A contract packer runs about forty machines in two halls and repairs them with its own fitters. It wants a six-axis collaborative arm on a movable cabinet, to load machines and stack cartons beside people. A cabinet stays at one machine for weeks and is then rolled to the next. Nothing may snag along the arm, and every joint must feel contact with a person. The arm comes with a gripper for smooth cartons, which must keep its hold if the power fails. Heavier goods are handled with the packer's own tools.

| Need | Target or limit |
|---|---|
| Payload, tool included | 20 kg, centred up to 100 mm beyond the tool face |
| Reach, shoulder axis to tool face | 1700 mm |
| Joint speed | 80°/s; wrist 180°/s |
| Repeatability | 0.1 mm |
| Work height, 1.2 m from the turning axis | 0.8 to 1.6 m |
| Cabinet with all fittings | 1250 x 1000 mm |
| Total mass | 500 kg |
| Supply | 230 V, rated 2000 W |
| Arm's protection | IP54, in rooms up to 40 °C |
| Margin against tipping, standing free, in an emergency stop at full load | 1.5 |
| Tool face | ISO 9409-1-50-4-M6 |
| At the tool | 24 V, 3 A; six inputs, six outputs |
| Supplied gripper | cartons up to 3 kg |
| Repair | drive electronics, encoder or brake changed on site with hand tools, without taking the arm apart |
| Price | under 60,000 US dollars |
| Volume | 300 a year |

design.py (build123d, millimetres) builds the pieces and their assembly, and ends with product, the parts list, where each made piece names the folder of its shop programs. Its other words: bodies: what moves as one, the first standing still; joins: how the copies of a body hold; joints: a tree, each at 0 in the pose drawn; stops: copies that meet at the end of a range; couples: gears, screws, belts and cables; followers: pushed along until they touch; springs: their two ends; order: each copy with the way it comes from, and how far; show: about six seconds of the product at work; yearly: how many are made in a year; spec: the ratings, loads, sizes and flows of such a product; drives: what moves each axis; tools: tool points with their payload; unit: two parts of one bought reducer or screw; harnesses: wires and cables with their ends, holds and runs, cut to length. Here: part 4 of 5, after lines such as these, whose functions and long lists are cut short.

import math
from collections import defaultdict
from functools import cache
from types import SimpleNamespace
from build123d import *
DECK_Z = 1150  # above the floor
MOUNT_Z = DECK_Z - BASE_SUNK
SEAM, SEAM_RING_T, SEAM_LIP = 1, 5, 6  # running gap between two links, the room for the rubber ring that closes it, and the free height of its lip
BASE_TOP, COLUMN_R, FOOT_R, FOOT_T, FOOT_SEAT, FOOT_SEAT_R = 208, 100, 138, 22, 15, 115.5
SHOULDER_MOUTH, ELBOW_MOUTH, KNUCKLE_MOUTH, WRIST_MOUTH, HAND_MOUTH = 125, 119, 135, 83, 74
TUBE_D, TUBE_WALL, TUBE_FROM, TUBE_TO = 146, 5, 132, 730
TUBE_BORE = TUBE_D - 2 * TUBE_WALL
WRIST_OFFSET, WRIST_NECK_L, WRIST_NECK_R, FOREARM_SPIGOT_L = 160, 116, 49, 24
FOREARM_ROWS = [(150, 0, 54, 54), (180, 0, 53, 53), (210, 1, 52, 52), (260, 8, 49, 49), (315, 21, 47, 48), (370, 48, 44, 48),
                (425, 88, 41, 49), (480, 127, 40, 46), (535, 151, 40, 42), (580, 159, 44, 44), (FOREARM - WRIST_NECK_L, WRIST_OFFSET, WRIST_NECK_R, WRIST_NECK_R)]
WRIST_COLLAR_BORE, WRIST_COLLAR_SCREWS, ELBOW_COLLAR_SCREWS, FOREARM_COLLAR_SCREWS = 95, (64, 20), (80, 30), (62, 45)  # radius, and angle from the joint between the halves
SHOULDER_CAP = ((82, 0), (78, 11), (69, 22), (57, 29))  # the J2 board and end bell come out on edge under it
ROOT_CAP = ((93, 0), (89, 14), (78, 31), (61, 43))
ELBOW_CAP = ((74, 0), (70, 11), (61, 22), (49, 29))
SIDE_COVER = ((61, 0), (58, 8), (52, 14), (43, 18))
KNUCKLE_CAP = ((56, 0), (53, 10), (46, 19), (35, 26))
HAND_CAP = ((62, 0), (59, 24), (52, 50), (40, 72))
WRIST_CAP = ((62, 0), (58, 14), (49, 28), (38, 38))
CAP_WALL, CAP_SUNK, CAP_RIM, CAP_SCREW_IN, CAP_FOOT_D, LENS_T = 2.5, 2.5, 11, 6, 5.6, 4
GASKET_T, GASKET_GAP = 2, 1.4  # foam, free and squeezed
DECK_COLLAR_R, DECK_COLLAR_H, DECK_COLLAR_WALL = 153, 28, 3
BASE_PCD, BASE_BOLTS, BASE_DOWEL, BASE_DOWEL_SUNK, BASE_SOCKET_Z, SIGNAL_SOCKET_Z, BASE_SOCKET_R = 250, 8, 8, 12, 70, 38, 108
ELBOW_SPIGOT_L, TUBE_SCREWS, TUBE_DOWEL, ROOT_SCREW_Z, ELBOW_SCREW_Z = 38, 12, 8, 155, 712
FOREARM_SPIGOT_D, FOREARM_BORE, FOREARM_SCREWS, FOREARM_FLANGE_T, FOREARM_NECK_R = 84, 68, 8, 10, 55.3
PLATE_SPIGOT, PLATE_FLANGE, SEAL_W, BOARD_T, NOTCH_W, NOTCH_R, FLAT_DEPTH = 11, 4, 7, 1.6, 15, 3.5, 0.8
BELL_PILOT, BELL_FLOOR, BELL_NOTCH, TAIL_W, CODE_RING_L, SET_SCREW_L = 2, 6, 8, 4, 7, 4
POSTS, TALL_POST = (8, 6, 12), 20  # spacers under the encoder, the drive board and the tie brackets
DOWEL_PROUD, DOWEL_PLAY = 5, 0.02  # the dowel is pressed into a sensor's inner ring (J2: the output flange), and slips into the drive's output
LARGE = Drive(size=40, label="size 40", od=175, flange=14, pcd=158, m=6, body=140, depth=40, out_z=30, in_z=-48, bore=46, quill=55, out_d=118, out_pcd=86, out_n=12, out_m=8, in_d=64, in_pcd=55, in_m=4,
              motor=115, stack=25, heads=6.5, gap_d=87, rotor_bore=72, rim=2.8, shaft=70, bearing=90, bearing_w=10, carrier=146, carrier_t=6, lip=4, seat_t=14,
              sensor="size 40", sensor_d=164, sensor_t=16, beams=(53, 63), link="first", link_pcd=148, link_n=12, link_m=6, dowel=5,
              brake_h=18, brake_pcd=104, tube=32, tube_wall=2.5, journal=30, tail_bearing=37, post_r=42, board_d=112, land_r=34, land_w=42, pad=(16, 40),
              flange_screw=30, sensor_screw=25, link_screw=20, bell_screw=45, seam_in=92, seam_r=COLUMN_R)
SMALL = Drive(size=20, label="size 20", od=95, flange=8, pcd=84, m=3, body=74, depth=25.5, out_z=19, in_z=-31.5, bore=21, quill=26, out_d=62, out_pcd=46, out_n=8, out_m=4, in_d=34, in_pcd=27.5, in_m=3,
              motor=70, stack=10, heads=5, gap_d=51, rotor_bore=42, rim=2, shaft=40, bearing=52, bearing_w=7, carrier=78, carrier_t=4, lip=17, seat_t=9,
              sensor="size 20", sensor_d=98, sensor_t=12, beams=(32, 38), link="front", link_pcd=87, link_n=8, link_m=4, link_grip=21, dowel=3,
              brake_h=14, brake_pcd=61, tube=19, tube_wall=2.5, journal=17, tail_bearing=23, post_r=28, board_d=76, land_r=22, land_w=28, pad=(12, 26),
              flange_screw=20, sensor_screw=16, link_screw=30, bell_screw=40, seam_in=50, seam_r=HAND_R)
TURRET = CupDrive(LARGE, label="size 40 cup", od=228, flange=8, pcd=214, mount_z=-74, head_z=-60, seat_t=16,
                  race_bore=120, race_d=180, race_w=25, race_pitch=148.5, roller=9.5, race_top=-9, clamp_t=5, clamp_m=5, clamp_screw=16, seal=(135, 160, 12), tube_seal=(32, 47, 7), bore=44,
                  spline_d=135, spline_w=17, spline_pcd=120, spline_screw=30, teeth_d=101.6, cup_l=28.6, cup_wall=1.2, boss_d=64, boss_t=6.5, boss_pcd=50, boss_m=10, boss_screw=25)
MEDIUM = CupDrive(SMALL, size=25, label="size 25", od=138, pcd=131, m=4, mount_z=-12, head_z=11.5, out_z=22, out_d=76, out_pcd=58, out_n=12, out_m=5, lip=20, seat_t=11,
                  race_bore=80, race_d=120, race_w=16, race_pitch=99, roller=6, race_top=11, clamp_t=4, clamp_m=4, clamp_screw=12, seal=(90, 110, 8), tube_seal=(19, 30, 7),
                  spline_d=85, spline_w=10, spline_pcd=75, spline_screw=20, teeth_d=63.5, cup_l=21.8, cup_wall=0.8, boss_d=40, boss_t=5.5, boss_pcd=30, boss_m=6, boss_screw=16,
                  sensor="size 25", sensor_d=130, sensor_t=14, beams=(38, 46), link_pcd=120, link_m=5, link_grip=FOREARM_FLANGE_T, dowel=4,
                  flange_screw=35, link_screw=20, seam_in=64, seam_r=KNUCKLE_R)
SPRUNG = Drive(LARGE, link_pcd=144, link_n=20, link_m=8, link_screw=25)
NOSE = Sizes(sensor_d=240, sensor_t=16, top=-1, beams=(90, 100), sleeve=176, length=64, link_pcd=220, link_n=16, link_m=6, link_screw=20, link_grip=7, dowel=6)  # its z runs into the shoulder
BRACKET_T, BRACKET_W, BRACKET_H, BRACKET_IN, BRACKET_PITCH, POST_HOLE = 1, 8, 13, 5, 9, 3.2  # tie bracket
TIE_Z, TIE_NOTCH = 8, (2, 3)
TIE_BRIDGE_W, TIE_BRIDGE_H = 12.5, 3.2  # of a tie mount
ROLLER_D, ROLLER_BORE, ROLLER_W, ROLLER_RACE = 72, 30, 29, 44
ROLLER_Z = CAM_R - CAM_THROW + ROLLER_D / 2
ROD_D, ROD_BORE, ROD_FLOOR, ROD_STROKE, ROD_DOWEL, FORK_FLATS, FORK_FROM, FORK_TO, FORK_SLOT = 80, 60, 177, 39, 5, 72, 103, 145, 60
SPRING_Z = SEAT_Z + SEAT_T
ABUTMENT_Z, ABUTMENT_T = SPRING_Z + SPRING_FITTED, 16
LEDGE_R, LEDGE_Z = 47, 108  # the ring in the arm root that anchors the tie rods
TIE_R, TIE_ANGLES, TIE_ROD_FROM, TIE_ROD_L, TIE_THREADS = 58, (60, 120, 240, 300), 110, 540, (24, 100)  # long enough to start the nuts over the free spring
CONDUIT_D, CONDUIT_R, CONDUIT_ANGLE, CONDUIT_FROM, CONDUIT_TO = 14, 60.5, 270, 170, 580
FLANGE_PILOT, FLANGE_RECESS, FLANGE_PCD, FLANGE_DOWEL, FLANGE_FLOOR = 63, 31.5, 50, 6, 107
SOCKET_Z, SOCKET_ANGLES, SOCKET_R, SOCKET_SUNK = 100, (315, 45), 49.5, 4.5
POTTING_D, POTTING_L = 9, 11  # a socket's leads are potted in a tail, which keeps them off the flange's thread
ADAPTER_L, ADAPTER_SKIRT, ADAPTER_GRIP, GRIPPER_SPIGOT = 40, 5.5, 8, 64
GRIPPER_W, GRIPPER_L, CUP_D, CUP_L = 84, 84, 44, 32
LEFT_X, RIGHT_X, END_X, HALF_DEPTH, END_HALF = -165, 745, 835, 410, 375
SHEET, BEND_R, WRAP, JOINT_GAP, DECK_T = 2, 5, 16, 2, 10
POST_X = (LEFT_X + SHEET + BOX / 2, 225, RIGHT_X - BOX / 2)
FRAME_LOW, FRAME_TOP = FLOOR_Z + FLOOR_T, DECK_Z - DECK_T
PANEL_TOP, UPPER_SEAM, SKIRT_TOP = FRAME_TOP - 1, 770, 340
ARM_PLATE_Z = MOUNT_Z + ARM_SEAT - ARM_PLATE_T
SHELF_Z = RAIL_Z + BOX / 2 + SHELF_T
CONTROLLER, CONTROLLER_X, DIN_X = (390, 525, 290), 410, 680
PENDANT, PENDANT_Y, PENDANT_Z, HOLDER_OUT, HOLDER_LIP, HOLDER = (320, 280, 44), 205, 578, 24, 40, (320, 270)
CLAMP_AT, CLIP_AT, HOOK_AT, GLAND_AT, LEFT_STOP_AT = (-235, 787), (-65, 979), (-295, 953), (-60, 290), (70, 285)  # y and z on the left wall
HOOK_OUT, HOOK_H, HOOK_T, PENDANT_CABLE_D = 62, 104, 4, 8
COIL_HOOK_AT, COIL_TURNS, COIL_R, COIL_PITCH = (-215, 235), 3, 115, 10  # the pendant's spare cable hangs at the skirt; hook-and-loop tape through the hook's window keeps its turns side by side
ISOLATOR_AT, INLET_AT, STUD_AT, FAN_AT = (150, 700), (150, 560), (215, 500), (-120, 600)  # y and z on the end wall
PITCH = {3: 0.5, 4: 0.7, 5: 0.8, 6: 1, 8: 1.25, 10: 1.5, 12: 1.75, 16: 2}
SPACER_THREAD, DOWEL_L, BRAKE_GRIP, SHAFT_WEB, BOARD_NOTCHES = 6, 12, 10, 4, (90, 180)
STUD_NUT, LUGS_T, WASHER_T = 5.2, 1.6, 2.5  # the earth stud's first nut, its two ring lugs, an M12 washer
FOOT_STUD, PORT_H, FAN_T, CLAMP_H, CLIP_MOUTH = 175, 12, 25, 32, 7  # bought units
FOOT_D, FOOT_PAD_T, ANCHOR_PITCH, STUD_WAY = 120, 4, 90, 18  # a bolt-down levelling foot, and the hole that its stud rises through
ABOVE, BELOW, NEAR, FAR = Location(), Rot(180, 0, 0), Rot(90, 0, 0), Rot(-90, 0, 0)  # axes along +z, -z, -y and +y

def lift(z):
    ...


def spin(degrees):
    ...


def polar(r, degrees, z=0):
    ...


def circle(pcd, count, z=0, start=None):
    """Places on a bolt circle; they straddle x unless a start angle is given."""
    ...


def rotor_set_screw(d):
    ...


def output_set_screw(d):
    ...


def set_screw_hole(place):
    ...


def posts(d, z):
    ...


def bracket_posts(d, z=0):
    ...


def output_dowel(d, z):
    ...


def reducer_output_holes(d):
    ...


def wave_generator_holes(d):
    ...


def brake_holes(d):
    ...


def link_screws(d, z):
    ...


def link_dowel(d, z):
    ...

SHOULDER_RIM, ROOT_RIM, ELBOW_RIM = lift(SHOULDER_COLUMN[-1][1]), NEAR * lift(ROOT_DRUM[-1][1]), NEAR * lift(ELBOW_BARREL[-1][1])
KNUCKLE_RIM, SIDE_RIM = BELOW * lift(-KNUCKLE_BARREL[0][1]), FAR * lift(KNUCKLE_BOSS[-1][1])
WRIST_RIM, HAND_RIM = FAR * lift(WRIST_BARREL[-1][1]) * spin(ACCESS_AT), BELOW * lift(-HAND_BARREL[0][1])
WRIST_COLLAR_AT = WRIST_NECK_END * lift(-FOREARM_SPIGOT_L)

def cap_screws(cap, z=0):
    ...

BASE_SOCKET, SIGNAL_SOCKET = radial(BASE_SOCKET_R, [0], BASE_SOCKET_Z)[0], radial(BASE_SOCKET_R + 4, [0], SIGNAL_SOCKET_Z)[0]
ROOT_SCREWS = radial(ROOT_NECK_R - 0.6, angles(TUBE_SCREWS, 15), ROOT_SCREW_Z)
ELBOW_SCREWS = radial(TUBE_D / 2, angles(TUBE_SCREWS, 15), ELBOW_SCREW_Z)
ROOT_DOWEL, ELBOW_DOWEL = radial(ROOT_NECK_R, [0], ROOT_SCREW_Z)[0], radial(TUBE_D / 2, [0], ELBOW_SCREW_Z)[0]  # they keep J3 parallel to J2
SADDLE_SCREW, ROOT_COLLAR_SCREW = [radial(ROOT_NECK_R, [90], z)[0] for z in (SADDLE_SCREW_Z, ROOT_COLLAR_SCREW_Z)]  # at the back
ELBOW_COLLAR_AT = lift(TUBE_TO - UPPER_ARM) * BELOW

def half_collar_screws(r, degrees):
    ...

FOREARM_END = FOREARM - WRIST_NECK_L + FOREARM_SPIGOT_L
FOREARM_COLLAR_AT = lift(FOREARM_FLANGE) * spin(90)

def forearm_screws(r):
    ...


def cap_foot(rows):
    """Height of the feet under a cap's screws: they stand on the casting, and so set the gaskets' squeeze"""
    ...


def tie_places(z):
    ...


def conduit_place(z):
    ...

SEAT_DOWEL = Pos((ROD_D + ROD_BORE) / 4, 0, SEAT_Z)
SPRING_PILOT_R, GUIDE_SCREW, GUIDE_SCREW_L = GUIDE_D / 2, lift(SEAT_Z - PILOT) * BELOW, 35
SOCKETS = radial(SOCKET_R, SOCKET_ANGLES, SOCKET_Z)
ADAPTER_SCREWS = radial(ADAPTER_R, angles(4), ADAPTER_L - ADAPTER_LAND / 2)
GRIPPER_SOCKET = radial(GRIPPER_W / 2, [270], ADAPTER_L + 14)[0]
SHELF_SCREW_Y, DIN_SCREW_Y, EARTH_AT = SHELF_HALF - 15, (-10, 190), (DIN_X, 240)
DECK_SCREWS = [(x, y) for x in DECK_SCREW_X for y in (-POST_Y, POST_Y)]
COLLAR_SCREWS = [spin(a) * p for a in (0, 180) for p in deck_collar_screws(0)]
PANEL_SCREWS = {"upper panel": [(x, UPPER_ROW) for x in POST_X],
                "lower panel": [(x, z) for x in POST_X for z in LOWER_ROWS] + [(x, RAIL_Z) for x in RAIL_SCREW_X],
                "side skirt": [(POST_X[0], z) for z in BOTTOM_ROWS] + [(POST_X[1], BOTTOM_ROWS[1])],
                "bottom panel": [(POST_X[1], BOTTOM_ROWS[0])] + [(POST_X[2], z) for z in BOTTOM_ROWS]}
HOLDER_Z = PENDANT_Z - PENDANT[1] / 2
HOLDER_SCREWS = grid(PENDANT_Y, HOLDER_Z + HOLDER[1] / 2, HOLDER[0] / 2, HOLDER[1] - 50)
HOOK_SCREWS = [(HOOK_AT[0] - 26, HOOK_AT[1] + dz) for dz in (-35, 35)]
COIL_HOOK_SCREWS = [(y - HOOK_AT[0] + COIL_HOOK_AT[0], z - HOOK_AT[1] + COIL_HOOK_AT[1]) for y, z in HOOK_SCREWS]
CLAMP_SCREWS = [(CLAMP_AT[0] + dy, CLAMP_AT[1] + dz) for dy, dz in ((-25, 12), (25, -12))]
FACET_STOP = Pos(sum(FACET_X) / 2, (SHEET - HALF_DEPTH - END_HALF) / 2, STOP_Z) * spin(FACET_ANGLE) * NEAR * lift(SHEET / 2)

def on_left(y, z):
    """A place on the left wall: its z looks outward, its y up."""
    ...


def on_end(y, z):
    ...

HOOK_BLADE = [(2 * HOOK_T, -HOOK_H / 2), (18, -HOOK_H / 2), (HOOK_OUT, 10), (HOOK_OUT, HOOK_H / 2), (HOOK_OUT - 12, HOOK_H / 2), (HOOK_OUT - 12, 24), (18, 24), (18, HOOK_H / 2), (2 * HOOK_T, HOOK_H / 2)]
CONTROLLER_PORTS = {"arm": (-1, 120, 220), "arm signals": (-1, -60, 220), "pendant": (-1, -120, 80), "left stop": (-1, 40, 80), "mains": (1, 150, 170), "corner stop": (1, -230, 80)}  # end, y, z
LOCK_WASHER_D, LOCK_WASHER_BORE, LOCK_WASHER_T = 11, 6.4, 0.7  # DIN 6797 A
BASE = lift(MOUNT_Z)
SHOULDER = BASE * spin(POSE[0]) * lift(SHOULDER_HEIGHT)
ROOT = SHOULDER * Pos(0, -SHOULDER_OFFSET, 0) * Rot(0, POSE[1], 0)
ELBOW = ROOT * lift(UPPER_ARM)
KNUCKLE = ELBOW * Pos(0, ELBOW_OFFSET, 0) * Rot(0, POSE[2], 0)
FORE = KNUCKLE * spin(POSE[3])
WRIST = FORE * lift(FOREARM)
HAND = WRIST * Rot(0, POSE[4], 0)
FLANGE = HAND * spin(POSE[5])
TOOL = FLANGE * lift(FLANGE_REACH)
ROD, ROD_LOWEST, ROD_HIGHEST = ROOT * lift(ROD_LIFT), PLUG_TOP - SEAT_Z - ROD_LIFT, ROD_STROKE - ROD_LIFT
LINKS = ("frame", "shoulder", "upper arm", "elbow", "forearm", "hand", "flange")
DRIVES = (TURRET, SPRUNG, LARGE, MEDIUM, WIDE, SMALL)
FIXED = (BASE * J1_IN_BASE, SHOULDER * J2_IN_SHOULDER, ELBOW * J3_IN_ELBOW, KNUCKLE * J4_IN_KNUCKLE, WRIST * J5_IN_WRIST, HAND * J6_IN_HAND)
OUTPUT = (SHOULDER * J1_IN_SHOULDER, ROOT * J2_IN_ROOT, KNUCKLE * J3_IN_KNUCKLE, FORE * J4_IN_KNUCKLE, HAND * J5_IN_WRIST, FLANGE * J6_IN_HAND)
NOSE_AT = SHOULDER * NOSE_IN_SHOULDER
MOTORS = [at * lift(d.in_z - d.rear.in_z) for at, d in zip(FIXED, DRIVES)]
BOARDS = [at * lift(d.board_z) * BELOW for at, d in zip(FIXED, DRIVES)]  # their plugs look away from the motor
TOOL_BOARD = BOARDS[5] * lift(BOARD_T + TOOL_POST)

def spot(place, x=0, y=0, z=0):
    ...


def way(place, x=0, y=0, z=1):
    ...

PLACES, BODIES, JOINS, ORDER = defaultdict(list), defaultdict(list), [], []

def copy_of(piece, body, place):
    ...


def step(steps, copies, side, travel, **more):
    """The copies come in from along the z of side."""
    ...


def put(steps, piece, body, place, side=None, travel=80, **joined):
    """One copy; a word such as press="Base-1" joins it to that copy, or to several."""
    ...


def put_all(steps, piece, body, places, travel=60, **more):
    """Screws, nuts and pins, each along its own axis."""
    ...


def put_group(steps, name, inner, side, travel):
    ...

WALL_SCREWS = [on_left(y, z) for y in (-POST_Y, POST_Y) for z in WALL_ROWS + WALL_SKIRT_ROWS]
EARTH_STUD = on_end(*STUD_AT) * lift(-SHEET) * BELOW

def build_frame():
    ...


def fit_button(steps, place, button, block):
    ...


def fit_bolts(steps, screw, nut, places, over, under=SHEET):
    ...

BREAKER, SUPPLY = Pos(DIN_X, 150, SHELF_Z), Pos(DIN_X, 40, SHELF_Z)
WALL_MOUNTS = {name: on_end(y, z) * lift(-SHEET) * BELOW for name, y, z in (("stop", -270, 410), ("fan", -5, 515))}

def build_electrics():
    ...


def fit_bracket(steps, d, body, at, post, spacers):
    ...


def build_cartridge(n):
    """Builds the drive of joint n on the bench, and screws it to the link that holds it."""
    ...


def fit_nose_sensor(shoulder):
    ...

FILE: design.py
def build_joint(n, housing, next_piece, next_place):
    """The drive, the seam ring on the housing, the torque sensor and the next link's casting."""
    d, out, link, first = DRIVES[n], OUTPUT[n], LINKS[n + 1], DRIVES[n].link == "first"
    nose_gauge = fit_nose_sensor(housing) if d is SPRUNG else None
    parts, steps, gauged, under = build_cartridge(n), [], [], out * BELOW
    sensor = put(gauged, "Output flange" if d is SPRUNG else f"Torque sensor {d.sensor}", link, out)
    put(gauged, f"Dowel {d.dowel}x{DOWEL_L}", link, out * output_dowel(d, d.out_z - DOWEL_PROUD), under, press=sensor)  # with the bare ring flat on the anvil
    parts.gauge = nose_gauge or put(gauged, f"Gauge bridge size {d.size}", link, out, glue=sensor)
    if d is TURRET:
        fit_deck_collar()
    if d is SPRUNG:
        put(ORDER, "Drum seam ring", LINKS[n], SHOULDER * NEAR * lift(SHOULDER_MOUTH + SEAM - SEAM_RING_T), travel=120, glue=housing)
    else:
        put(ORDER, f"Seam ring {d.sensor}", LINKS[n], FIXED[n] * lift(d.lip + SEAM - SEAM_RING_T), glue=housing)
    next_link = put(steps, next_piece, link, next_place)
    put(steps, f"Dowel {d.dowel}x{DOWEL_L}", link, out * link_dowel(d, d.top - DOWEL_L / 2), under, 130, press=next_link)
    if n == 3:
        put(steps, "Tie mount", link, FORE * FOREARM_MOUNT, FORE, glue=next_link)
    if n == 5:
        put(steps, "Tie mount", link, FLANGE * lift(FLANGE_FLOOR) * TIE_MOUNT, glue=next_link)
        put_all(steps, "Tool socket", link, [FLANGE * p for p in SOCKETS])
    put_group(steps if first else ORDER, "J2 output flange" if d is SPRUNG else f"J{n + 1} sensor", gauged, under if first else out, 140)
    heads = link_screws(d, d.top + d.link_grip) if d.link == "front" else [p * BELOW for p in link_screws(d, d.out_z + 1 + (d.link_m + 0.5) * first)]
    screw = f"Cap screw M{d.link_m}x{d.link_screw}"
    if first:
        put_all(steps, screw, link, [out * p for p in heads], 190)
        put_group(ORDER, f"{link} link", steps, out, 140)
    put_all(ORDER, f"Cap screw M{d.out_m}x{d.sensor_screw}", link, [out * p for p in circle(d.out_pcd, d.out_n, d.top - d.out_m - 0.5)], 280)
    if d is SPRUNG:
        parts.front_bracket = fit_bracket(ORDER, d, link, out * lift(d.top), TALL_POST, bracket_posts(d))
    if not first:
        put_group(ORDER, f"{link} link", steps, out, 80)
        if n == 3:  # past the forearm's bend
            ORDER.extend({"put": [copy_of(screw, link, out * p)], "path": [[30 * v for v in way(out)], [200 * v for v in way(out, p.position.X, p.position.Y, 0)]]} for p in heads)
        else:
            put_all(ORDER, screw, link, [out * p for p in heads], 190)
    return parts


TO_SOCKET = spin(SOCKET_ANGLES[0] + 90)  # its -y points at the first socket
TIE_MOUNT = TO_SOCKET * Pos(0, -18, 0) * BELOW
FOREARM_MOUNT = Pos(0, WRIST_OFFSET + math.sqrt(FOREARM_BORE ** 2 - TIE_BRIDGE_W ** 2) / 2, FOREARM_END - 8) * NEAR  # the whole forearm's length takes J4's twist


def build_compensator():
    """With the arm upright, the nuts draw the spring down before the tube goes on; they let it off the same way."""
    steps, rod_steps, on_seat, arm, slide, below = [], [], [], "upper arm", "push rod", ROOT * BELOW
    plug = put(steps, "Guide plug", arm, ROOT)
    put(steps, "Lower rod bush", arm, ROOT * lift(TUBE_FROM + 1), press=plug)
    put_group(ORDER, "guide plug", steps, ROOT, 120)
    rod = put(rod_steps, "Push rod", slide, ROD)
    axle = ROD * lift(ROLLER_Z) * NEAR
    step(rod_steps, [copy_of("Cam roller", "roller", axle * lift(0.5 - ROLLER_W / 2)), copy_of("Cam roller inner ring", slide, axle * lift(-ROLLER_W / 2))], below, 70)
    put(rod_steps, "Roller pin", slide, axle * lift(-FORK_FLATS / 2), press=rod)
    put(rod_steps, f"Dowel {ROD_DOWEL}x{DOWEL_L}", slide, ROD * SEAT_DOWEL * lift(-DOWEL_L / 2), press=rod)
    put(on_seat, "Spring seat", slide, ROD)
    put(on_seat, "Spring guide", slide, ROD)
    put(on_seat, f"Cap screw M8x{GUIDE_SCREW_L}", slide, ROD * GUIDE_SCREW)
    put_group(rod_steps, "spring seat", on_seat, ROD, 80)
    put_group(ORDER, "push rod", rod_steps, ROOT, 140)
    put_all(ORDER, "Tie rod", arm, [ROOT * p for p in tie_places(TIE_ROD_FROM)], 120)
    put(ORDER, "Conduit", arm, ROOT * conduit_place(CONDUIT_FROM)[0], glue=plug)
    put(ORDER, "Compensator spring", arm, ROD * lift(SPRING_Z), travel=440)
    put(ORDER, "Abutment", arm, ROOT, travel=120)
    put_all(ORDER, "Lock nut M10", arm, [ROOT * p for p in tie_places(ABUTMENT_Z + ABUTMENT_T)], 100)


def fit_half_collars(piece, body, place, screws):
    for half in (place, place * spin(180)):
        ORDER.append({"put": [copy_of(piece, body, half)], "path": [[2 * v for v in way(half)], [100 * v for v in way(half * FAR)]]})
        put_all(ORDER, "Cap screw M3x8", body, [half * p * lift(CAP_WALL) for p in half_collar_screws(*screws)], 50)


def build_upper_arm():
    arm = "upper arm"
    build_compensator()
    put(ORDER, "Arm tube", arm, ROOT, travel=520)
    put(ORDER, f"Dowel {TUBE_DOWEL}x{DOWEL_L}", arm, ROOT * ROOT_DOWEL * lift(-DOWEL_L), press="Arm root-1")
    put_all(ORDER, "Countersunk screw M8x25", arm, [ROOT * p for p in ROOT_SCREWS])
    for cover, screw, travel in (("Saddle", SADDLE_SCREW, 700), ("Root collar", ROOT_COLLAR_SCREW, 600)):
        put(ORDER, cover, arm, ROOT, travel=travel)
        put(ORDER, "Cap screw M3x8", arm, ROOT * screw * lift(CAP_WALL), travel=25)
    elbow = put(ORDER, "Elbow housing", arm, ELBOW)
    put(ORDER, f"Dowel {TUBE_DOWEL}x{DOWEL_L}", arm, ROOT * ELBOW_DOWEL * lift(-DOWEL_L), press=elbow)
    put_all(ORDER, "Button screw M6x12", arm, [ROOT * p for p in ELBOW_SCREWS])
    fit_half_collars("Elbow collar", arm, ELBOW * ELBOW_COLLAR_AT, ELBOW_COLLAR_SCREWS)


def fit_cap(name, rows, body, rim):
    at, lens = rim * lift(-CAP_SUNK), rows == HAND_CAP
    put(ORDER, f"{name} gasket", body, at, travel=100)
    if lens:
        put(ORDER, "Light ring", body, at * lift(GASKET_GAP), travel=100)
        put(ORDER, f"{name} gasket", body, at * lift(GASKET_GAP + LENS_T), travel=100)
    put(ORDER, name, body, at * lift(cap_foot(rows)), travel=100)
    put_all(ORDER, "Cap screw M3x16" if lens else "Cap screw M3x10", body, [at * p for p in cap_screws(rows, cap_foot(rows) + CAP_WALL)], 90)


def build_arm():
    put(ORDER, "Deck", "frame", lift(FRAME_TOP))
    put_all(ORDER, "Countersunk screw M6x25", "frame", [Pos(x, y, DECK_Z - 0.2) for x, y in DECK_SCREWS])
    steps = []
    put(steps, "Base", "frame", BASE)
    put(steps, "Base socket", "frame", BASE * BASE_SOCKET, travel=30)
    put(steps, "Signal socket", "frame", BASE * SIGNAL_SOCKET, travel=30)
    put_group(ORDER, "base", steps, BASE, 200)
    put_all(ORDER, "Cap screw M12x30", "frame", circle(BASE_PCD, BASE_BOLTS, MOUNT_Z + FOOT_SEAT), 220)
    joints = [build_joint(0, "Bearing housing size 40-1", "Shoulder", SHOULDER), build_joint(1, "Shoulder-1", "Arm root", ROOT)]
    build_upper_arm()
    joints += [build_joint(2, "Elbow housing-1", "Elbow knuckle", KNUCKLE), build_joint(3, "Bearing housing size 25-1", "Forearm", FORE)]
    fit_half_collars("Forearm collar", "forearm", FORE * FOREARM_COLLAR_AT, FOREARM_COLLAR_SCREWS)
    wrist = put(ORDER, "Wrist housing", "forearm", WRIST, glue="Forearm-1")  # retaining compound takes up the spigot's play
    put_all(ORDER, "Countersunk screw M5x16", "forearm", [WRIST * p for p in forearm_screws(WRIST_NECK_R)], 40)
    fit_half_collars("Wrist collar", "forearm", WRIST * WRIST_COLLAR_AT, WRIST_COLLAR_SCREWS)
    joints += [build_joint(4, wrist, "Hand housing", HAND), build_joint(5, "Hand housing-1", "Tool flange", FLANGE)]
    put(ORDER, "Tool board", "hand", TOOL_BOARD)
    put_all(ORDER, "Cap screw M3x6", "hand", [TOOL_BOARD * p for p in posts(SMALL, BOARD_T)[1:]])
    fit_cap("Shoulder cap", SHOULDER_CAP, "shoulder", SHOULDER * SHOULDER_RIM)
    fit_cap("Root cap", ROOT_CAP, "upper arm", ROOT * ROOT_RIM)
    fit_cap("Elbow cap", ELBOW_CAP, "upper arm", ELBOW * ELBOW_RIM)
    fit_cap("Side cover", SIDE_COVER, "elbow", KNUCKLE * SIDE_RIM)
    fit_cap("Knuckle cap", KNUCKLE_CAP, "elbow", KNUCKLE * KNUCKLE_RIM)
    fit_cap("Wrist cap", WRIST_CAP, "forearm", WRIST * WRIST_RIM)
    fit_cap("Hand cap", HAND_CAP, "hand", HAND * HAND_RIM)
    fit_cap("Root cap", ROOT_CAP, "frame", lift(ARM_PLATE_Z - CAP_SUNK) * BELOW)  # a second one closes the way to the J1 board
    return joints


FLANGE_PLUG, GRIPPER_PLUG = FLANGE * SOCKETS[0] * spin(-25), TOOL * GRIPPER_SOCKET * lift(-5) * spin(-55)


def build_gripper():
    steps = []
    adapter = put(steps, "Gripper adapter", "flange", TOOL)
    put(steps, f"Dowel {FLANGE_DOWEL}x{DOWEL_L}", "flange", TOOL * circle(FLANGE_PCD, 1, -DOWEL_L / 2, 0)[0], TOOL * BELOW, press=adapter)
    put_group(ORDER, "adapter", steps, TOOL, 40)
    put_all(ORDER, "Cap screw M6x16", "flange", [TOOL * p for p in circle(FLANGE_PCD, 4, ADAPTER_GRIP)])
    put(ORDER, "Gripper", "flange", TOOL)
    put_all(ORDER, "Countersunk screw M5x16", "flange", [TOOL * p * lift(-0.5) for p in ADAPTER_SCREWS])
    put(ORDER, "Suction cup", "flange", TOOL * lift(ADAPTER_L + GRIPPER_L))
    put(ORDER, "Socket cap", "flange", FLANGE * SOCKETS[1])
    put(ORDER, "Flange plug", "flange", FLANGE_PLUG)
    put(ORDER, "Gripper plug", "flange", GRIPPER_PLUG)


PENDANT_AT = on_left(PENDANT_Y, PENDANT_Z) * lift(HOLDER_OUT)


def close_cabinet():
    left, wall, skirt = on_left(0, 0), [], []
    at_wall = lambda spots: [on_left(*at) for at in spots]
    put(skirt, "Left skirt", "frame", ABOVE)
    fit_button(skirt, on_left(*LEFT_STOP_AT), "Stop button", "Stop contacts")
    put(skirt, "Cable gland", "frame", on_left(*GLAND_AT))
    put(skirt, "Lock nut M20", "frame", on_left(*GLAND_AT) * lift(-SHEET) * BELOW)
    put(skirt, "Cable hook", "frame", Pos(LEFT_X, *COIL_HOOK_AT) * spin(180), left)
    fit_bolts(skirt, "Button screw M6x16", "Lock nut M6", at_wall(COIL_HOOK_SCREWS), HOOK_T)
    put_group(ORDER, "left skirt", skirt, left, 120)
    put(wall, "Left wall", "frame", ABOVE)
    holder = put(wall, "Pendant holder", "frame", Pos(LEFT_X, PENDANT_Y, HOLDER_Z) * spin(180), left)
    put(wall, "Cable hook", "frame", Pos(LEFT_X, *HOOK_AT) * spin(180), left)
    fit_bolts(wall, "Button screw M6x12", "Lock nut M6", at_wall(HOLDER_SCREWS), SHEET)
    fit_bolts(wall, "Button screw M6x16", "Lock nut M6", at_wall(HOOK_SCREWS), HOOK_T)
    put(wall, "Cable clamp", "frame", on_left(*CLAMP_AT))
    fit_bolts(wall, "Cap screw M4x40", "Lock nut M4", at_wall(CLAMP_SCREWS), CLAMP_H)
    put(wall, "Cable clip", "frame", on_left(*CLIP_AT))
    fit_bolts(wall, "Cap screw M4x10", "Lock nut M4", at_wall([CLIP_AT]), 2)
    put_group(ORDER, "left wall", wall, left, 120)
    put_all(ORDER, "Button screw M6x16", "frame", WALL_SCREWS)
    for y, side in ((-HALF_DEPTH, NEAR), (HALF_DEPTH, FAR)):
        for panel, screws in PANEL_SCREWS.items():
            place, welded = Pos(0, y + SHEET * (y < 0), 0) * NEAR, []
            sheet = put(welded if panel == "upper panel" else ORDER, panel.capitalize(), "frame", place, side)
            if welded:
                for x0, x1 in zip(POST_X, POST_X[1:]):
                    put(welded, "Panel tongue", "frame", place * Pos((x0 + x1) / 2, UPPER_SEAM, math.copysign(SHEET, y)), side * BELOW, weld=sheet)
                put_group(ORDER, f"{'back' if y > 0 else 'front'} upper panel", welded, side, 80)
            put_all(ORDER, "Button screw M6x16", "frame", [Pos(x, y, z) * side for x, z in screws])
    face = PENDANT_AT * lift(PENDANT[2])
    pendant = [copy_of("Pendant", "frame", PENDANT_AT), copy_of("Pendant screen", "frame", face), copy_of("Pendant stop button", "frame", face * Pos(PENDANT[0] / 2 - 36, PENDANT[1] / 2 - 32, 0))]
    ORDER.append({"put": pendant, "path": [[0, 0, HOLDER_LIP + 4], [-150, 0, 0]]})
    JOINS.append([pendant[0], holder, "rests"])


def fit_deck_collar():
    for degrees in (0, 180):
        put(ORDER, "Deck collar", "frame", lift(DECK_Z) * spin(degrees), spin(degrees) * FAR, 160)
    put_all(ORDER, "Cap screw M4x10", "frame", [lift(DECK_Z + DECK_COLLAR_WALL) * p for p in COLLAR_SCREWS])


build_frame()
build_electrics()
JOINTS = build_arm()
build_gripper()
close_cabinet()


# ================================================================ wiring
# 230 V 10 A   inlet, isolator, breaker; feeds the controller and the fan's supply; earth goes to a stud on the welded frame's end wall, and on to the shelf and the controller
# 48 V 32 A    from the controller's fused output (50 A for 2 s) through the arm cable, then from board to board with earth, four AWG16 a pole as far as J3;
#              J2 and J3 take 29 A when both lift the rated load at top speed, and J1 adds 19 A while it gathers speed
# 48 V 15 A    for the wrist and the tool, from a fuse on the J3 board, three AWG20 a pole
# motors       three half bridges on the joint's board: 25 A, and 65 A for a second (J1 to J3); 7.2 A, and 16 A for a second (J4 to J6)
# brakes       48 V 0.3 A, from a 1 A fuse on the joint's board, between a high-side and a low-side switch
# 5 V, 3.3 V   on each board: 5 V 0.1 A for its joint's encoders, 3.3 V for the torque sensor of the joint before
# signals      CAN, the two 24 V stop channels (STO) and the torque sensors' leads run twisted, in a harness of their own
# 24 V 3 A     from the tool board, through a switch for each flange socket that limits at 2.3 A cold and 1.7 A hot, and one for the outputs at 0.4 A; 24 V 0.2 A from the rail supply to the fan
# stops        the three buttons and the pendant's enabling switch each open two channels of the controller's safety relays: the drives brake to rest, then STO_A shuts
#              the gate drivers down and opens the brakes' low side, and STO_B cuts the drivers' supply and opens the brakes' high side;
#              48 V stays on for logic, encoders, sensors and gripper
SOCKET_PINS = [[f"+24V_{n + 1}", "GND", *[f"{kind}{3 * n + k + 1}" for kind in ("OUT", "IN") for k in range(3)]] for n in range(2)]
BASE_PINS = "+48V +48V PE GND GND".split()  # M23 power insert, 5 + PE: earth is the leading contact in place 3

LARGE_BUS_PINS, SMALL_BUS_PINS = [["+48V"] * count + ["PE"] + ["GND"] * count for count in (4, 3)]
ONWARD_PINS = ["+48V"] * 4 + ["WRIST_48V"] * 2 + ["GND"] * 4 + ["PE", "WRIST_48V"]  # a large board's second plug
SIGNAL_PINS, SENSOR_PINS = "STO_A STO_B CAN_H CAN_L".split(), "+3V3 GND TORQUE_A TORQUE_B".split()
BRAKE_PINS, ENCODER_PINS = ["BRAKE_48V", "BRAKE"], "+5V GND CLOCK DATA ROTOR_CS OUTPUT_CS".split()
ARM_AMPS, WRIST_AMPS, SOCKET_AMPS = 32, 15, 1.5
LARGE_BUS_R, SMALL_BUS_R, FLANGE_LOOM_R, SIGNAL_R = 3.8, 2.4, 2.7, 1.5  # the bundles, where they are tied
COLOURS = {"+48V": "red", "BRAKE_48V": "red", "+24V": "brown", "+24V_1": "brown", "+24V_2": "brown", "+5V": "red", "+3V3": "red", "GND": "black", "PE": "green-yellow", "STO_A": "orange", "STO_B": "grey", "CAN_H": "white", "CAN_L": "blue", "L": "brown", "N": "blue"}
CORE_COLOURS = "white brown violet yellow grey pink blue red black green orange white-blue".split()
FREE_LENGTHS = {
    **{f"J{n} {lead}": [length] for n in range(1, 7) for lead, length in zip(("motor", "brake", "encoder"), (200, 75, 70) if n < 4 else (150, 85, 60))},
    "Base to J1": [105, 85], "J1 to J2": [80, 425, 85], "J2 to J3": [80, 285, 685, 180, 85], "J3 to J4": [80, 292, 55], "J4 to J5": [50, 740, 100, 55], "J5 to J6": [50, 288, 55],
    "Base to J1 signals": [80, 65], "J1 to J2 signals": [60, 415, 60, 180], "J2 to J3 signals": [60, 275, 685, 185, 60, 230], "J3 to J4 signals": [55, 290, 50, 120],
    "J4 to J5 signals": [55, 740, 100, 50, 545], "J5 to J6 signals": [55, 302, 50, 110],
    "J6 to tool board": [100], "J6 to tool board signals": [80], "Flange": [85, 215, 21, 85, 70, 78, 80], "Arm": [740], "Arm signals": [625], "Pendant": [430, 205, 720, 720, 1270, 310, 595],
    "Gripper": [190], "Inlet": [140, 110], "Earth bond": [175], "Breaker": [280], "Mains": [225, 125, 275], "Fan": [140, 85], "Corner stop": [245, 210], "Left stop": [395],
}
HARNESSES = []


def harness(name, ends, runs, after=None, holds=None, covers=None, **conductors):
    """Each run lists its ends, holds and guide points; the free lengths go in behind the ends and holds."""
    lengths, laid = iter(FREE_LENGTHS.get(name, ())), []
    for run in runs:
        via = [item for stop in run[:-1] for item in ([stop, next(lengths, 0)] if isinstance(stop, str) else [stop])] + [run[-1]]
        laid.append({"via": via, "cover": covers[run[0]]} if run[0] in (covers or {}) else via)
    HARNESSES.append({"name": name, **({"after": after} if after else {}), "ends": ends, "holds": holds or {}, "runs": laid, **conductors})


def wire(net, start, end, size, amps=0.05):
    name = net.split("_")[0] if net[:2] in ("L_", "N_") else net.split(">")[-1]
    return [net, start, end, f"{size} {COLOURS.get(name, CORE_COLOURS[(int(start.split('.')[1]) - 1) % 8])}", amps]


def socket(board, ref, **more):
    return {"board": board, "ref": ref, **more}


def end_on(copy, by, place, at=(0, 0, 0), out=(0, 0, 1), row=(0, 1, 0), **more):
    return {"on": copy, "by": by, "at": spot(place, *at), "out": way(place, *out), "row": way(place, *row), **more}


def held(place, at, along=(0, 0, 1), **by):
    return {**by, "at": spot(place, *at), "along": way(place, *along)}


def rear_tie(n, r, aside=0, z=TIE_Z, outer=False):
    x = DRIVES[n].board_d / 2 + r if outer else BRACKET_IN - BRACKET_T / 2 - r
    return held(BOARDS[n], (x, aside, BOARD_T + POSTS[2] + z), tie=JOINTS[n].bracket, after=JOINTS[n].bracket)


def front_tie(n, r, aside, z):
    return held(OUTPUT[n], (BRACKET_IN - BRACKET_T / 2 - r, -aside, DRIVES[n].top + TALL_POST + z), tie=JOINTS[n].front_bracket, after=JOINTS[n].front_bracket)


def gauge_lead(n):
    d, at = (NOSE, NOSE_AT) if DRIVES[n] is SPRUNG else (DRIVES[n], OUTPUT[n])
    return end_on(JOINTS[n].gauge, "lead", at, (0, sum(d.beams) / 2 - 4, d.top + 2.5), (0, -1, 0), (1, 0, 0), pitch=1)


def bus_wires(source, large, plus="+48V"):
    """One wire for each pin of the plug that is fed, as many a pole as the fuse before them asks."""
    target, size, amps = (LARGE_BUS_PINS, "AWG16 flex PTFE", ARM_AMPS) if large else (SMALL_BUS_PINS, "AWG20 flex PTFE", WRIST_AMPS)
    wires = []
    for k, net in enumerate(target):
        feed = plus if net == "+48V" else net
        pins = [i + 1 for i, name in enumerate(source) if name == feed]
        wires.append(wire(net if feed == net else f"{feed}>{net}", f"out.{pins[target[:k].count(net) % len(pins)]}", f"in.{k + 1}", size, 0.05 if net == "PE" else amps / target.count(net)))
    return wires


def one_to_one(nets, start, end, size, amps=0.05):
    return [wire(net, f"{start}.{k + 1}", f"{end}.{k + 1}", size, amps) for k, net in enumerate(nets)]


def wire_cartridge(n):
    """The motor's, brake's and encoder's own leads, through the notches of end bell and board."""
    d, at, board, parts = DRIVES[n].rear, MOTORS[n], BOARDS[n], JOINTS[n]
    rear, small = (0, 0, -1), d is SMALL
    windings, size, amps, pitch = (1, "AWG20 flex PTFE", 7.2, 2) if small else (2, "AWG16 flex PTFE", 12.5, 2.1)
    over = lambda *points: [spot(board, *point) for point in points]
    for name, unit, ref, points, wires in (
            ("motor", end_on(parts.stator, "lead", at, (-d.lead_r, 0, d.stack_end - d.heads), rear, pitch=pitch), "J3",
             over((-d.lead_r, 0, 8), (-12, -12, 36) if small else (-22, -20, 58)), one_to_one(["PHASE_U", "PHASE_V", "PHASE_W"] * windings, "unit", "board", size, amps)),
            ("brake", end_on(parts.brake, "lead", at, (0, -d.post_r - 4.5, d.brake_end), rear, (1, 0, 0), pitch=1.5), "J4",
             over((0, d.post_r + 4.5, 4), (-14, 30, 22) if small else (8, 47, 20)), one_to_one(BRAKE_PINS, "unit", "board", "AWG26 flex PTFE", 0.3)),
            ("encoder", end_on(parts.reader, "lead", at, (0, -d.post_r - 1, d.reader_end), rear, (1, 0, 0), pitch=1), "J5",
             over((0, d.post_r + 1, 4), (0, 23, 19) if small else (0, 34, 21)), one_to_one(ENCODER_PINS, "unit", "board", "AWG28 flex PTFE"))):
        harness(f"J{n + 1} {name}", {"unit": unit, "board": socket(parts.board, ref, fitted_in_place=name == "motor")}, [["unit", *points, "board"]], parts.bracket, wires=wires)


def lane(n, signals):
    """How far a bundle for joint n's board stands off a bracket's finger, to its side and up it: the 48 V lies on the face, the signals on the edge, below its tie."""
    return (-BRACKET_T / 2, -BRACKET_W / 2 - SIGNAL_R, TIE_Z / 2) if signals else (LARGE_BUS_R if DRIVES[n].rear is LARGE else SMALL_BUS_R, 0, TIE_Z)


def arch(n, signals, arriving):
    """Where a bundle bows over joint n's board, between its tie and its plug."""
    large = {(False, True): (44, 13, 52), (False, False): (-16, 9, 52), (True, True): (52, 4, 36), (True, False): (-9, 4, 33)}
    small = {(False, True): (30, 9, 37), (False, False): (-9, 5, 36), (True, True): (35, 10, 30), (True, False): (16, -8, 33)}
    return spot(BOARDS[n], *(large if DRIVES[n].rear is LARGE else small)[signals, arriving])


def wire_link(n, course, gauge_points, wall=None, side=1):
    """From joint n's board through its cable tube to the next board: the 48 V, and beside it the signals, which the torque sensor's leads join.
    The course lists places (frame, y, z), and "wall" where the bundles are held on the link's wall; side is the one that the signals keep."""
    parts, board = JOINTS[n], JOINTS[n + 1].board
    for signals in (False, True):
        r, aside, up = lane(n + 1, signals)
        holds = {"rear": rear_tie(n, r, aside, up), **({"front": front_tie(n, r, aside, up)} if hasattr(parts, "front_bracket") else {})}
        tube = ["out", arch(n, signals, False), "rear", spot(FIXED[n], *polar(-aside, 90 if n < 2 else 45, DRIVES[n].out_z)), *list(holds)[1:]]
        if wall:
            holds["wall"] = wall(aside, max(r, SIGNAL_R) + 0.7)
        holds["rim"] = rear_tie(n + 1, r, -aside if n == 4 else aside, up, outer=True)
        stops = [*tube, *[stop if stop == "wall" else spot(stop[0], side * (aside + 1), *stop[1:]) for stop in course], "rim", arch(n + 1, signals, True), "in"]
        if signals:
            ends, gauge = {"out": socket(parts.board, "J7"), "in": socket(board, "J6", fitted_in_place=True), "gauge": gauge_lead(n)}, len(SIGNAL_PINS)
            harness(f"J{n + 1} to J{n + 2} signals", ends, [stops, ["gauge", *gauge_points, "rear" if n == 1 else list(holds)[1]]], f"@J{n + 2} drive", holds, {"out": "twisted", "gauge": "twisted"},
                    wires=one_to_one(SIGNAL_PINS, "out", "in", "AWG26 flex PTFE") + [wire(net, f"gauge.{k + 1}", f"in.{gauge + k + 1}", "AWG28 flex PTFE") for k, net in enumerate(SENSOR_PINS)])
        else:
            ends = {"out": socket(parts.board, "J2", keyed="black housing"), "in": socket(board, "J1", keyed="white housing", fitted_in_place=True)}
            last = stops.index("front" if "front" in holds else "rear")  # from here a braid keeps the wires from chafing in the link; through J1 and J5 they lie loose, to take the twist
            runs = [stops] if n in (0, 4) else [stops[:last + 1], stops[last:-2], stops[-3:]]
            harness(f"J{n + 1} to J{n + 2}", ends, runs, f"@J{n + 2} drive", holds, {stops[last]: "braid"},
                    wires=bus_wires(ONWARD_PINS if n < 3 else SMALL_BUS_PINS, n < 2, "WRIST_48V" if n == 2 else "+48V"))


def tube_tape(aside, off):
    return held(ROOT, (aside, off - TUBE_BORE / 2, TUBE_TO - 95), by="tape", on="Arm tube-1", after="Arm tube-1")


def forearm_tie(aside, off):
    return held(FORE * FOREARM_MOUNT, (-aside, 0, TIE_BRIDGE_H + off - 0.4), (0, 1, 0), tie="Tie mount-1", after="Forearm-1")


def wire_arm():
    for n in range(6):
        wire_cartridge(n)
    harness("Base to J1", {"out": end_on("Base socket-1", "lead", BASE * BASE_SOCKET, (0, 0, -12), (0, 0, -1), pitch=3), "in": socket(JOINTS[0].board, "J1", keyed="white housing", fitted_in_place=True)},
            [["out", spot(BASE, 72, 0, 48), "rim", arch(0, False, True), "in"]], "@J1 drive", {"rim": rear_tie(0, *lane(0, False), outer=True)}, wires=bus_wires(BASE_PINS, True))
    harness("Base to J1 signals", {"out": end_on("Signal socket-1", "lead", BASE * SIGNAL_SOCKET, (0, 0, -8), (0, 0, -1), pitch=1), "in": socket(JOINTS[0].board, "J6", fitted_in_place=True)},
            [["out", spot(BASE, 74, 10, 26), "rim", arch(0, True, True), "in"]], "@J1 drive", {"rim": rear_tie(0, *lane(0, True), outer=True)}, {"out": "twisted"},
            wires=[wire(net, f"out.{k + 2}", f"in.{k + 1}", "AWG26 flex PTFE") for k, net in enumerate(SIGNAL_PINS)])
    conduit = [(ROOT, -CONDUIT_R, z) for z in (LEDGE_Z - 12, CONDUIT_FROM, (CONDUIT_FROM + CONDUIT_TO) / 2, CONDUIT_TO + 10)]
    wire_link(0, [(BOARDS[1] * Pos(52, 0, 0), 50, 0), (BOARDS[1] * Pos(68, 0, 0), 14, -6)], [spot(OUTPUT[0], 16, 36, LARGE.top + 10), spot(BOARDS[1], 62, 46, 4), spot(BOARDS[1], 70, 8, -8)])
    wire_link(1, [(ROOT, -86, 28), *conduit, "wall", (ROOT, -50, 690), (ELBOW, -45, -85)],
              [spot(NOSE_AT, 0, 74, 20), spot(BOARDS[1], 26, -62, 5), spot(BOARDS[1], 36, -26, 32), spot(BOARDS[1], 14, -8, 36)], tube_tape)
    wire_link(2, [(KNUCKLE, -50, -6)], [spot(KNUCKLE, 16, -56, -4)], side=-1)
    wire_link(3, [(FORE, y, z) for z, y, *_ in FOREARM_ROWS[3:-2]] + ["wall", (WRIST, 194, -66), (WRIST, 215, -45)],
              [spot(OUTPUT[3], 0, 24, MEDIUM.top + 16), *[spot(FORE, 14, y, z) for z, y, *_ in FOREARM_ROWS[3:-2]]], forearm_tie, side=-1)
    wire_link(4, [(HAND, 51, -14), (HAND, 45, -50)], [spot(HAND, 16, 58, -12), spot(HAND, 8, 47, -50)], side=-1)
    over = lambda *points: [spot(BOARDS[5], *point) for point in points]
    harness("J6 to tool board", {"out": socket(JOINTS[5].board, "J2", keyed="black housing"), "in": socket("Tool board-1", "J1", keyed="white housing")},
            [["out", *over((-32, 8, 36), (-44, 3, 50), (-36, 0, 79)), "in"]], "Tool board-1", wires=bus_wires(SMALL_BUS_PINS, False))
    harness("J6 to tool board signals", {"out": socket(JOINTS[5].board, "J7", keyed="blue label"), "in": socket("Tool board-1", "J4")}, [["out", *over((41, -12, 44), (37, -10, 66)), "in"]], "Tool board-1",
            covers={"out": "twisted"}, wires=[wire(net, f"out.{k + 3}", f"in.{k + 1}", "AWG26 flex PTFE") for k, net in enumerate(SIGNAL_PINS[2:])])
    # each socket comes with its leads, which are threaded through its hole before it is screwed in; their contacts go into the plug's housing behind the cable tube
    sockets = {f"socket{k}": end_on(f"Tool socket-{k}", "lead", FLANGE * place, (0, 0, -POTTING_L), (0, 0, -1), pitch=1) for k, place in enumerate(SOCKETS, 1)}
    plugs = {f"plug{k}": socket("Tool board-1", ref, fitted_in_place=True, keyed=f"label {k}") for k, ref in enumerate(("J2", "J5"), 1)}
    harness("Flange", {**plugs, "sensor": socket("Tool board-1", "J3", keyed="yellow label"), "gauge": gauge_lead(5), **sockets},
            [["plug1", spot(TOOL_BOARD, -1, 12, 27), spot(TOOL_BOARD, -2, 1), "rear", spot(FIXED[5], z=SMALL.out_z), "mount", "socket1"], ["plug2", spot(TOOL_BOARD, 6, 12, 27), spot(TOOL_BOARD, 3, 1), "rear"],
             ["mount", spot(FLANGE * TO_SOCKET, 14, -30, SOCKET_Z), spot(FLANGE * TO_SOCKET, 22, -10, SOCKET_Z), "socket2"],
             ["gauge", spot(FLANGE * TO_SOCKET, -18, -14, 93), spot(FLANGE * TO_SOCKET, -9, -30, 96), "mount"], ["sensor", spot(TOOL_BOARD, 1, -14, 24), spot(TOOL_BOARD, 1, -5), "rear"]], "Tool board-1",
            {"rear": rear_tie(5, FLANGE_LOOM_R), "mount": held(FLANGE * lift(FLANGE_FLOOR) * TIE_MOUNT, (0, 0, 5.7), (0, 1, 0), tie="Tie mount-2", after="Tool socket-2")}, {"sensor": "twisted", "gauge": "twisted"},
            wires=[wire(net, f"plug{k}.{pin}", f"socket{k}.{pin}", "AWG26 flex PTFE", SOCKET_AMPS if pin < 3 else 0.05) for k, nets in enumerate(SOCKET_PINS, 1) for pin, net in enumerate(nets, 1)]
            + one_to_one(SENSOR_PINS, "gauge", "sensor", "AWG28 flex PTFE"))
    cable("Gripper", "8x0.14 cable", 4.5, SOCKET_PINS[0], 0.6, end_on("Tool socket-1", "M12 8", FLANGE_PLUG, (11.5, 0, 18), (1, 0, 0), drawn="Flange plug-1"),
          [spot(TOOL, *polar(*at)) for at in ((73, 282, -49), (88, 250, -10), (74, 245, 30))], end_on("Gripper-1", "M8 8", GRIPPER_PLUG, (10, 0, 18), (1, 0, 0), drawn="Gripper plug-1"))


def cable(name, kind, d, nets, amps, start, stops, end, after=None, holds=None):
    cores = [[net, str(k + 1), str(k + 1), "green-yellow" if net == "PE" else CORE_COLOURS[k], amps if net[0] == "+" or net == "GND" else 0.05] for k, net in enumerate(nets) if net]
    harness(name, {"a": start, "b": end}, [["a", *stops, "b"]], after, holds, cables=[{"kind": kind, "d": d, "from": "a", "to": "b", "cores": cores}])


def port(name, by):
    end, y, z = CONTROLLER_PORTS[name]
    return end_on("Controller-1", by, Pos(CONTROLLER_X, 0, SHELF_Z), (end * (CONTROLLER[0] / 2 + PORT_H), y, z), (end, 0, 0))


def wall_tie(name, d):
    return {"wall": held(WALL_MOUNTS[name], (0, 0, 3.4 + d / 2), (0, 1, 0), tie=f"Wall tie mount-{list(WALL_MOUNTS).index(name) + 1}")}


def wire_cabinet():
    isolator, earth, inward = on_end(*ISOLATOR_AT), Pos(*EARTH_AT, SHELF_Z), (0, 0, -1)
    terminals = lambda copy, place, side: end_on(copy, "ferrule", place, (43 * side, 0, 28), (side, 0, 0), pitch=9)
    stud = lambda side: end_on("Earth stud-1", "ring M6", EARTH_STUD, (0, 0, LOCK_WASHER_T + STUD_NUT), (0, side, 0), (0, 0, 1))
    mains = lambda stage, start, end, amps=9: one_to_one([f"L_{stage}", f"N_{stage}"], start, end, "1.5 mm2 600 V", amps)
    harness("Inlet", {"inlet": end_on("Mains inlet-1", "lead", on_end(*INLET_AT), (0, 0, -12), inward, (1, 0, 0), pitch=4), "stud": stud(-1),
                      "isolator": end_on("Isolator-1", "ferrule", isolator, (0, -20, -48), (0, -1, 0), (1, 0, 0), pitch=9)},
            [["inlet", "isolator"], ["inlet", "stud"]], "Controller-1", wires=mains("inlet", "inlet", "isolator") + [wire("PE", "inlet.3", "stud.1", "1.5 mm2 600 V")])
    harness("Earth bond", {"stud": stud(1), "earth": end_on("Earth screw-1", "ring M6", earth, out=(1, 0, 0), row=(0, 0, 1))}, [["stud", "earth"]], "Controller-1",
            wires=[wire("PE", "stud.1", "earth.1", "1.5 mm2 600 V")])
    harness("Breaker", {"isolator": end_on("Isolator-1", "ferrule", isolator, (0, 0, -62), inward, (1, 0, 0), pitch=9), "breaker": terminals("Breaker-1", BREAKER, 1)},
            [["isolator", [735, 135, 640], [758, 135, 510], "breaker"]], "Controller-1", covers={"isolator": "twisted"}, wires=mains("switched", "isolator", "breaker"))
    harness("Mains", {"breaker": terminals("Breaker-1", BREAKER, -1), "controller": port("mains", "M12 power 3"), "supply": terminals("Power supply-1", SUPPLY, -1),
                      "earth": end_on("Earth screw-1", "ring M6", earth, out=(-1, 0, 0), row=(0, 0, 1))},
            [["breaker", [622, 165, 495], [690, 170, 550], "controller"], ["breaker", [622, 95, 466], "supply"], ["earth", [635, 235, 480], [705, 200, 570], "controller"]], "Controller-1",
            wires=mains("fused", "breaker", "controller") + mains("fused", "breaker", "supply", 0.1) + [wire("PE", "earth.1", "controller.3", "1.5 mm2 600 V")])
    harness("Fan", {"supply": terminals("Power supply-1", SUPPLY, 1), "fan": end_on("Fan-1", "lead", on_end(*FAN_AT), (60, -40, -15), (1, 0, 0), pitch=2)},
            [["supply", "wall", "fan"]], "Controller-1", wall_tie("fan", 3.7), {"supply": "sleeve"}, wires=one_to_one(["+24V", "GND"], "supply", "fan", "AWG22", 0.2))
    contacts, channels = lambda k, place: end_on(f"Stop contacts-{k}", "screw", place, (0, 0, -46), inward, (1, 0, 0), pitch=5), ["STOP_A", "STOP_A_BACK", "STOP_B", "STOP_B_BACK"]
    cable("Corner stop", "4x0.34 cable", 5, channels, 0, port("corner stop", "M12 4"), [[770, -245, 505], "wall", [775, -290, 295]], contacts(1, FACET_STOP), "Controller-1", wall_tie("stop", 5))
    cable("Left stop", "4x0.34 cable", 5, channels, 0, port("left stop", "M12 4"), [[30, 55, 380]], contacts(2, on_left(*LEFT_STOP_AT)), "@left skirt")
    cable("Arm", "5x4 robot cable", 12.6, BASE_PINS, ARM_AMPS / 2, port("arm", "M23 6"), [[50, 110, 745], [200, 60, 835], [320, 15, 960]], end_on("Base socket-1", "M23 6", BASE * BASE_SOCKET, (0, 0, PORT_H)), "@base")
    cable("Arm signals", "4x0.34 screened twisted pair cable", 6, [None, *SIGNAL_PINS], 0, port("arm signals", "M12 5"), [[90, -60, 740], [200, -50, 850], [285, -20, 960]],  # CAN on pins 4 and 5, as CiA 303
          end_on("Signal socket-1", "M12 5", BASE * SIGNAL_SOCKET, (0, 0, 5)), "@base")
    outside = lambda y, z, off=16: spot(on_left(y, z), z=off)
    (hook_y, hook_z), (lip, seat), (back, _) = COIL_HOOK_AT, *HOOK_BLADE[5:7]
    first, top = (lip + back - (COIL_TURNS - 1) * COIL_PITCH) / 2, hook_z + seat + PENDANT_CABLE_D / 2 + 0.5
    tapes = {f"turn{n + 1}": held(on_left(hook_y, top), (0, 0, first + n * COIL_PITCH), (1, 0, 0), by="tape", on="Cable hook-1") for n in range(COIL_TURNS)}
    loop = lambda n: [outside(hook_y + y, top - COIL_R + z, first + COIL_PITCH * (n + k / 8)) for k in range(1, 8) for y, z, _ in [polar(COIL_R, 90 + 45 * k)]]
    coil = [stop for n, tape in enumerate(tapes) for stop in (tape, *loop(n))]
    cable("Pendant", "12x0.25 screened twisted pair cable", PENDANT_CABLE_D, ["+24V", "GND", *channels, *[net.replace("STOP", "ENABLE") for net in channels], "DATA_P", "DATA_N"], 0.6, {**port("pendant", "M17 12"), "fitted_in_place": True},
          ["gland", outside(-115, 285, 70), *coil[:-1], outside(-120, 300, 90), outside(-215, 420, 50), outside(-305, 530, 20), outside(-338, 680), "clamp", outside(-115, 860), "clip", outside(-15, 860), outside(-25, 560, 35)],
          end_on("Pendant-1", "lead", PENDANT_AT, (PENDANT[0] / 2, -100, PENDANT[2] / 2), (1, 0, 0)),
          holds={**tapes, "gland": held(on_left(*GLAND_AT), (0, 0, 8), by="Cable gland-1"), "clamp": held(on_left(*CLAMP_AT), (0, 0, CLAMP_H / 2), (1, 0, 0), by="Cable clamp-1"),
                 "clip": held(on_left(*CLIP_AT), (0, 13, 6), (1, 0, 0), by="Cable clip-1")})


wire_arm()
wire_cabinet()


# ================================================================ what is made and what is bought
WHITE, PANEL_GREY, SKIRT_GREY = "#eef0ee paint", "#bcc6c4 paint", "#2b3033 paint"
ALLOY, CAST, STEEL, SHEET_STEEL = "aluminium 6061-T6", "aluminium A356", "mild steel S235", "steel DC01"
CAP_NAMES = ("Shoulder cap", "Root cap", "Elbow cap", "Side cover", "Knuckle cap", "Hand cap", "Wrist cap")
SCREW_KINDS = {"Cap screw": "ISO4762", "Button screw": "ISO7380", "Countersunk screw": "ISO10642"}


def made(material, finish, *names):
    return {name: {"folder": name.lower().replace(" ", "_"), "material": material, "finish": finish} for name in names}


def bought(name, material, finish, grams, threads=()):
    return {"bought": name, "material": material, "finish": finish, "grams": grams, **({"threads": list(threads)} if threads else {})}


def thread(male, d, pitch, z0, z1, place=ABOVE):
    return {"male": male, "d": d, "pitch": pitch, "from": spot(place, z=z0), "to": spot(place, z=z1)}


def threads_of(hole_list):
    return [thread(False, h.d, PITCH[h.d], 0, -h.depth, h.place) for h in hole_list]


def reducer_pieces(d, gearing, grams):
    size, g = f"size {d.size}", iter(grams)
    reducer = f"strain wave reducer, high-torque hollow unit {d.size} with crossed roller bearing, {gearing}"
    return {**made(ALLOY, "aluminium", f"Motor carrier {size}", f"Cable tube {size}"),
            f"Reducer housing {size}": bought(reducer, "alloy steel", "grey steel", next(g)),
            f"Reducer output {size}": bought(reducer, "bearing steel", "bright steel", next(g), threads_of(reducer_output_holes(d))),
            f"Wave generator {size}": bought(reducer, "alloy steel", "bright steel", next(g), threads_of(wave_generator_holes(d))),
            f"Gauge bridge {size}": gauge_bridge(d)}


def gauge_bridge(d):
    return bought(f"strain gauge full bridge on a {2 * d.beams[1] - 3} mm foil ring, with differential amplifier, 3.3 V", "polyimide", "#c8862c plastic", 4)


def shaft_seal(sizes, grams):
    return bought("rotary shaft seal {} x {} x {}".format(*sizes), "rubber NBR", "black rubber", grams)


def cup_pieces(d, gearing, static_kn, grams):
    size, g = f"size {d.size}", iter(grams)
    reducer = f"strain wave reducer, high-torque cup component set {d.size} with hollow wave generator, {gearing}"
    bearing = f"crossed roller bearing {d.race_bore} x {d.race_d} x {d.race_w}, split outer ring, {static_kn} kN"
    return {**made(ALLOY, "aluminium", f"Motor carrier {d.label}"),
            **made(ALLOY, WHITE, f"Bearing housing {size}"),
            **made("aluminium 7075-T6", "aluminium", f"Output hub {size}"),
            **made("alloy steel 42CrMo4", "steel", f"Clamp ring {size}"),
            **made("stainless steel 304", "stainless steel", f"Cable tube {d.label}"),  # the wave generator's seal runs on it
            f"Circular spline {size}": bought(reducer, "alloy steel", "grey steel", next(g)),
            f"Flexspline {size}": bought(reducer, "alloy steel", "bright steel", next(g)),
            f"Wave generator {d.label}": bought(reducer, "alloy steel", "bright steel", next(g), threads_of(wave_generator_holes(d))),
            f"Crossed roller outer ring {size}": bought(bearing, "bearing steel", "bright steel", next(g)),
            f"Crossed roller inner ring {size}": bought(bearing, "bearing steel", "bright steel", next(g)),
            f"Output seal {size}": shaft_seal(d.seal, next(g)),
            f"Tube seal {size}": shaft_seal(d.tube_seal, next(g)),
            f"Gauge bridge {size}": gauge_bridge(d)}


def motor_pieces(d, motor, brake, grams):
    size, g = f"size {d.size}", iter(grams)
    motor, brake = f"frameless torque motor {d.motor} x {d.stack}, 48 V, {motor}", f"spring-applied hollow-shaft brake {brake}, 48 V"
    bearing, encoder = f"thin section ball bearing {d.shaft} x {d.bearing} x {d.bearing_w}, sealed", f"dual magnetic ring encoder {d.shaft + 6}, absolute 19 bit, 5 V"
    tail_bearing = f"thin section ball bearing {d.journal} x {d.tail_bearing} x {TAIL_W}, sealed"
    return {**made(ALLOY, "aluminium", f"Rear plate {size}", f"End bell {size}", f"Tube collar {size}"),
            **made("alloy steel 42CrMo4", "steel", f"Rotor shaft {size}"),
            f"Stator {size}": bought(motor, "laminated silicon steel, copper", "copper", next(g)),
            f"Magnet rotor {size}": bought(motor, "steel ring with neodymium magnets", "nickel", next(g)),
            f"Brake {size}": bought(brake, "steel", "blackened steel", next(g), threads_of(brake_holes(d))),
            f"Brake disc {size}": bought(brake, "steel hub with linings", "grey steel", next(g)),
            f"Bearing outer ring {size}": bought(bearing, "bearing steel", "bright steel", next(g)),
            f"Bearing inner ring {size}": bought(bearing, "bearing steel", "bright steel", next(g)),
            f"Wave washer {size}": {**bought(f"wave spring washer for a {d.bearing} mm bearing seat, 100 N", "spring steel", "bright steel", round(d.bearing / 20, 1)), "flexible": True},
            f"Shaft seal {size}": shaft_seal((d.shaft, d.bearing, SEAL_W), next(g)),
            f"Encoder reader {size}": bought(f"read board for {encoder}", "FR4", "green plastic", next(g)),
            f"Rotor code ring {size}": bought(f"magnetic code ring {d.shaft + 6} on a set screw hub, bore {d.tail}", "steel", "blackened steel", next(g), threads_of(set_screw_hole(rotor_set_screw(d)))),
            f"Output code ring {size}": bought(f"magnetic code ring {d.shaft + 6} on a set screw hub, bore {d.journal}", "steel", "blackened steel", next(g), threads_of(set_screw_hole(output_set_screw(d)))),
            f"Tail bearing outer ring {size}": bought(tail_bearing, "bearing steel", "bright steel", next(g)),
            f"Tail bearing inner ring {size}": bought(tail_bearing, "bearing steel", "bright steel", next(g))}


ROLLER_UNIT = f"yoke track roller bearing {ROLLER_BORE} x {ROLLER_D} x {ROLLER_W}, full complement, sealed, C 47.5 kN"
PENDANT_UNIT, CASTOR_UNIT = "teach pendant, 10 inch, with stop button and enabling switch, 24 V", "swivel castor 100, plate 105 x 85, 200 kg"
FOOT_UNIT = f"bolt-down levelling foot {FOOT_D} with bonded non-slip rubber pad, M16 x 150"
PIECES = {
    **made(CAST, WHITE, "Base", "Shoulder", "Arm root", "Elbow housing", "Elbow knuckle", "Forearm", "Wrist housing", "Hand housing"),  # the foundry's T6 treatment is no step of its own
    **made(ALLOY, WHITE, "Arm tube"),
    **made(ALLOY, "aluminium", "Guide plug", "Conduit", "Tool flange", "Gripper adapter"),
    **made("aluminium 7075-T6", "aluminium", "Spring seat", "Abutment", "Shoulder torque sensor", *[f"Torque sensor {d.sensor}" for d in DRIVES]),
    **made("alloy steel 42CrMo4", "steel", "Cam", "Push rod", "Tie rod", "Output flange"),
    **made("acetal (POM)", "white plastic", "Spring guide"),
    **made("hardened shaft steel", "bright steel", "Roller pin"),
    **made("alloy steel 42CrMo4", "blackened steel", "Compensator spring"),
    **made("PC-ABS", "#eef0ee plastic", *CAP_NAMES, "Saddle", "Root collar", "Elbow collar", "Forearm collar", "Wrist collar", "Deck collar"),
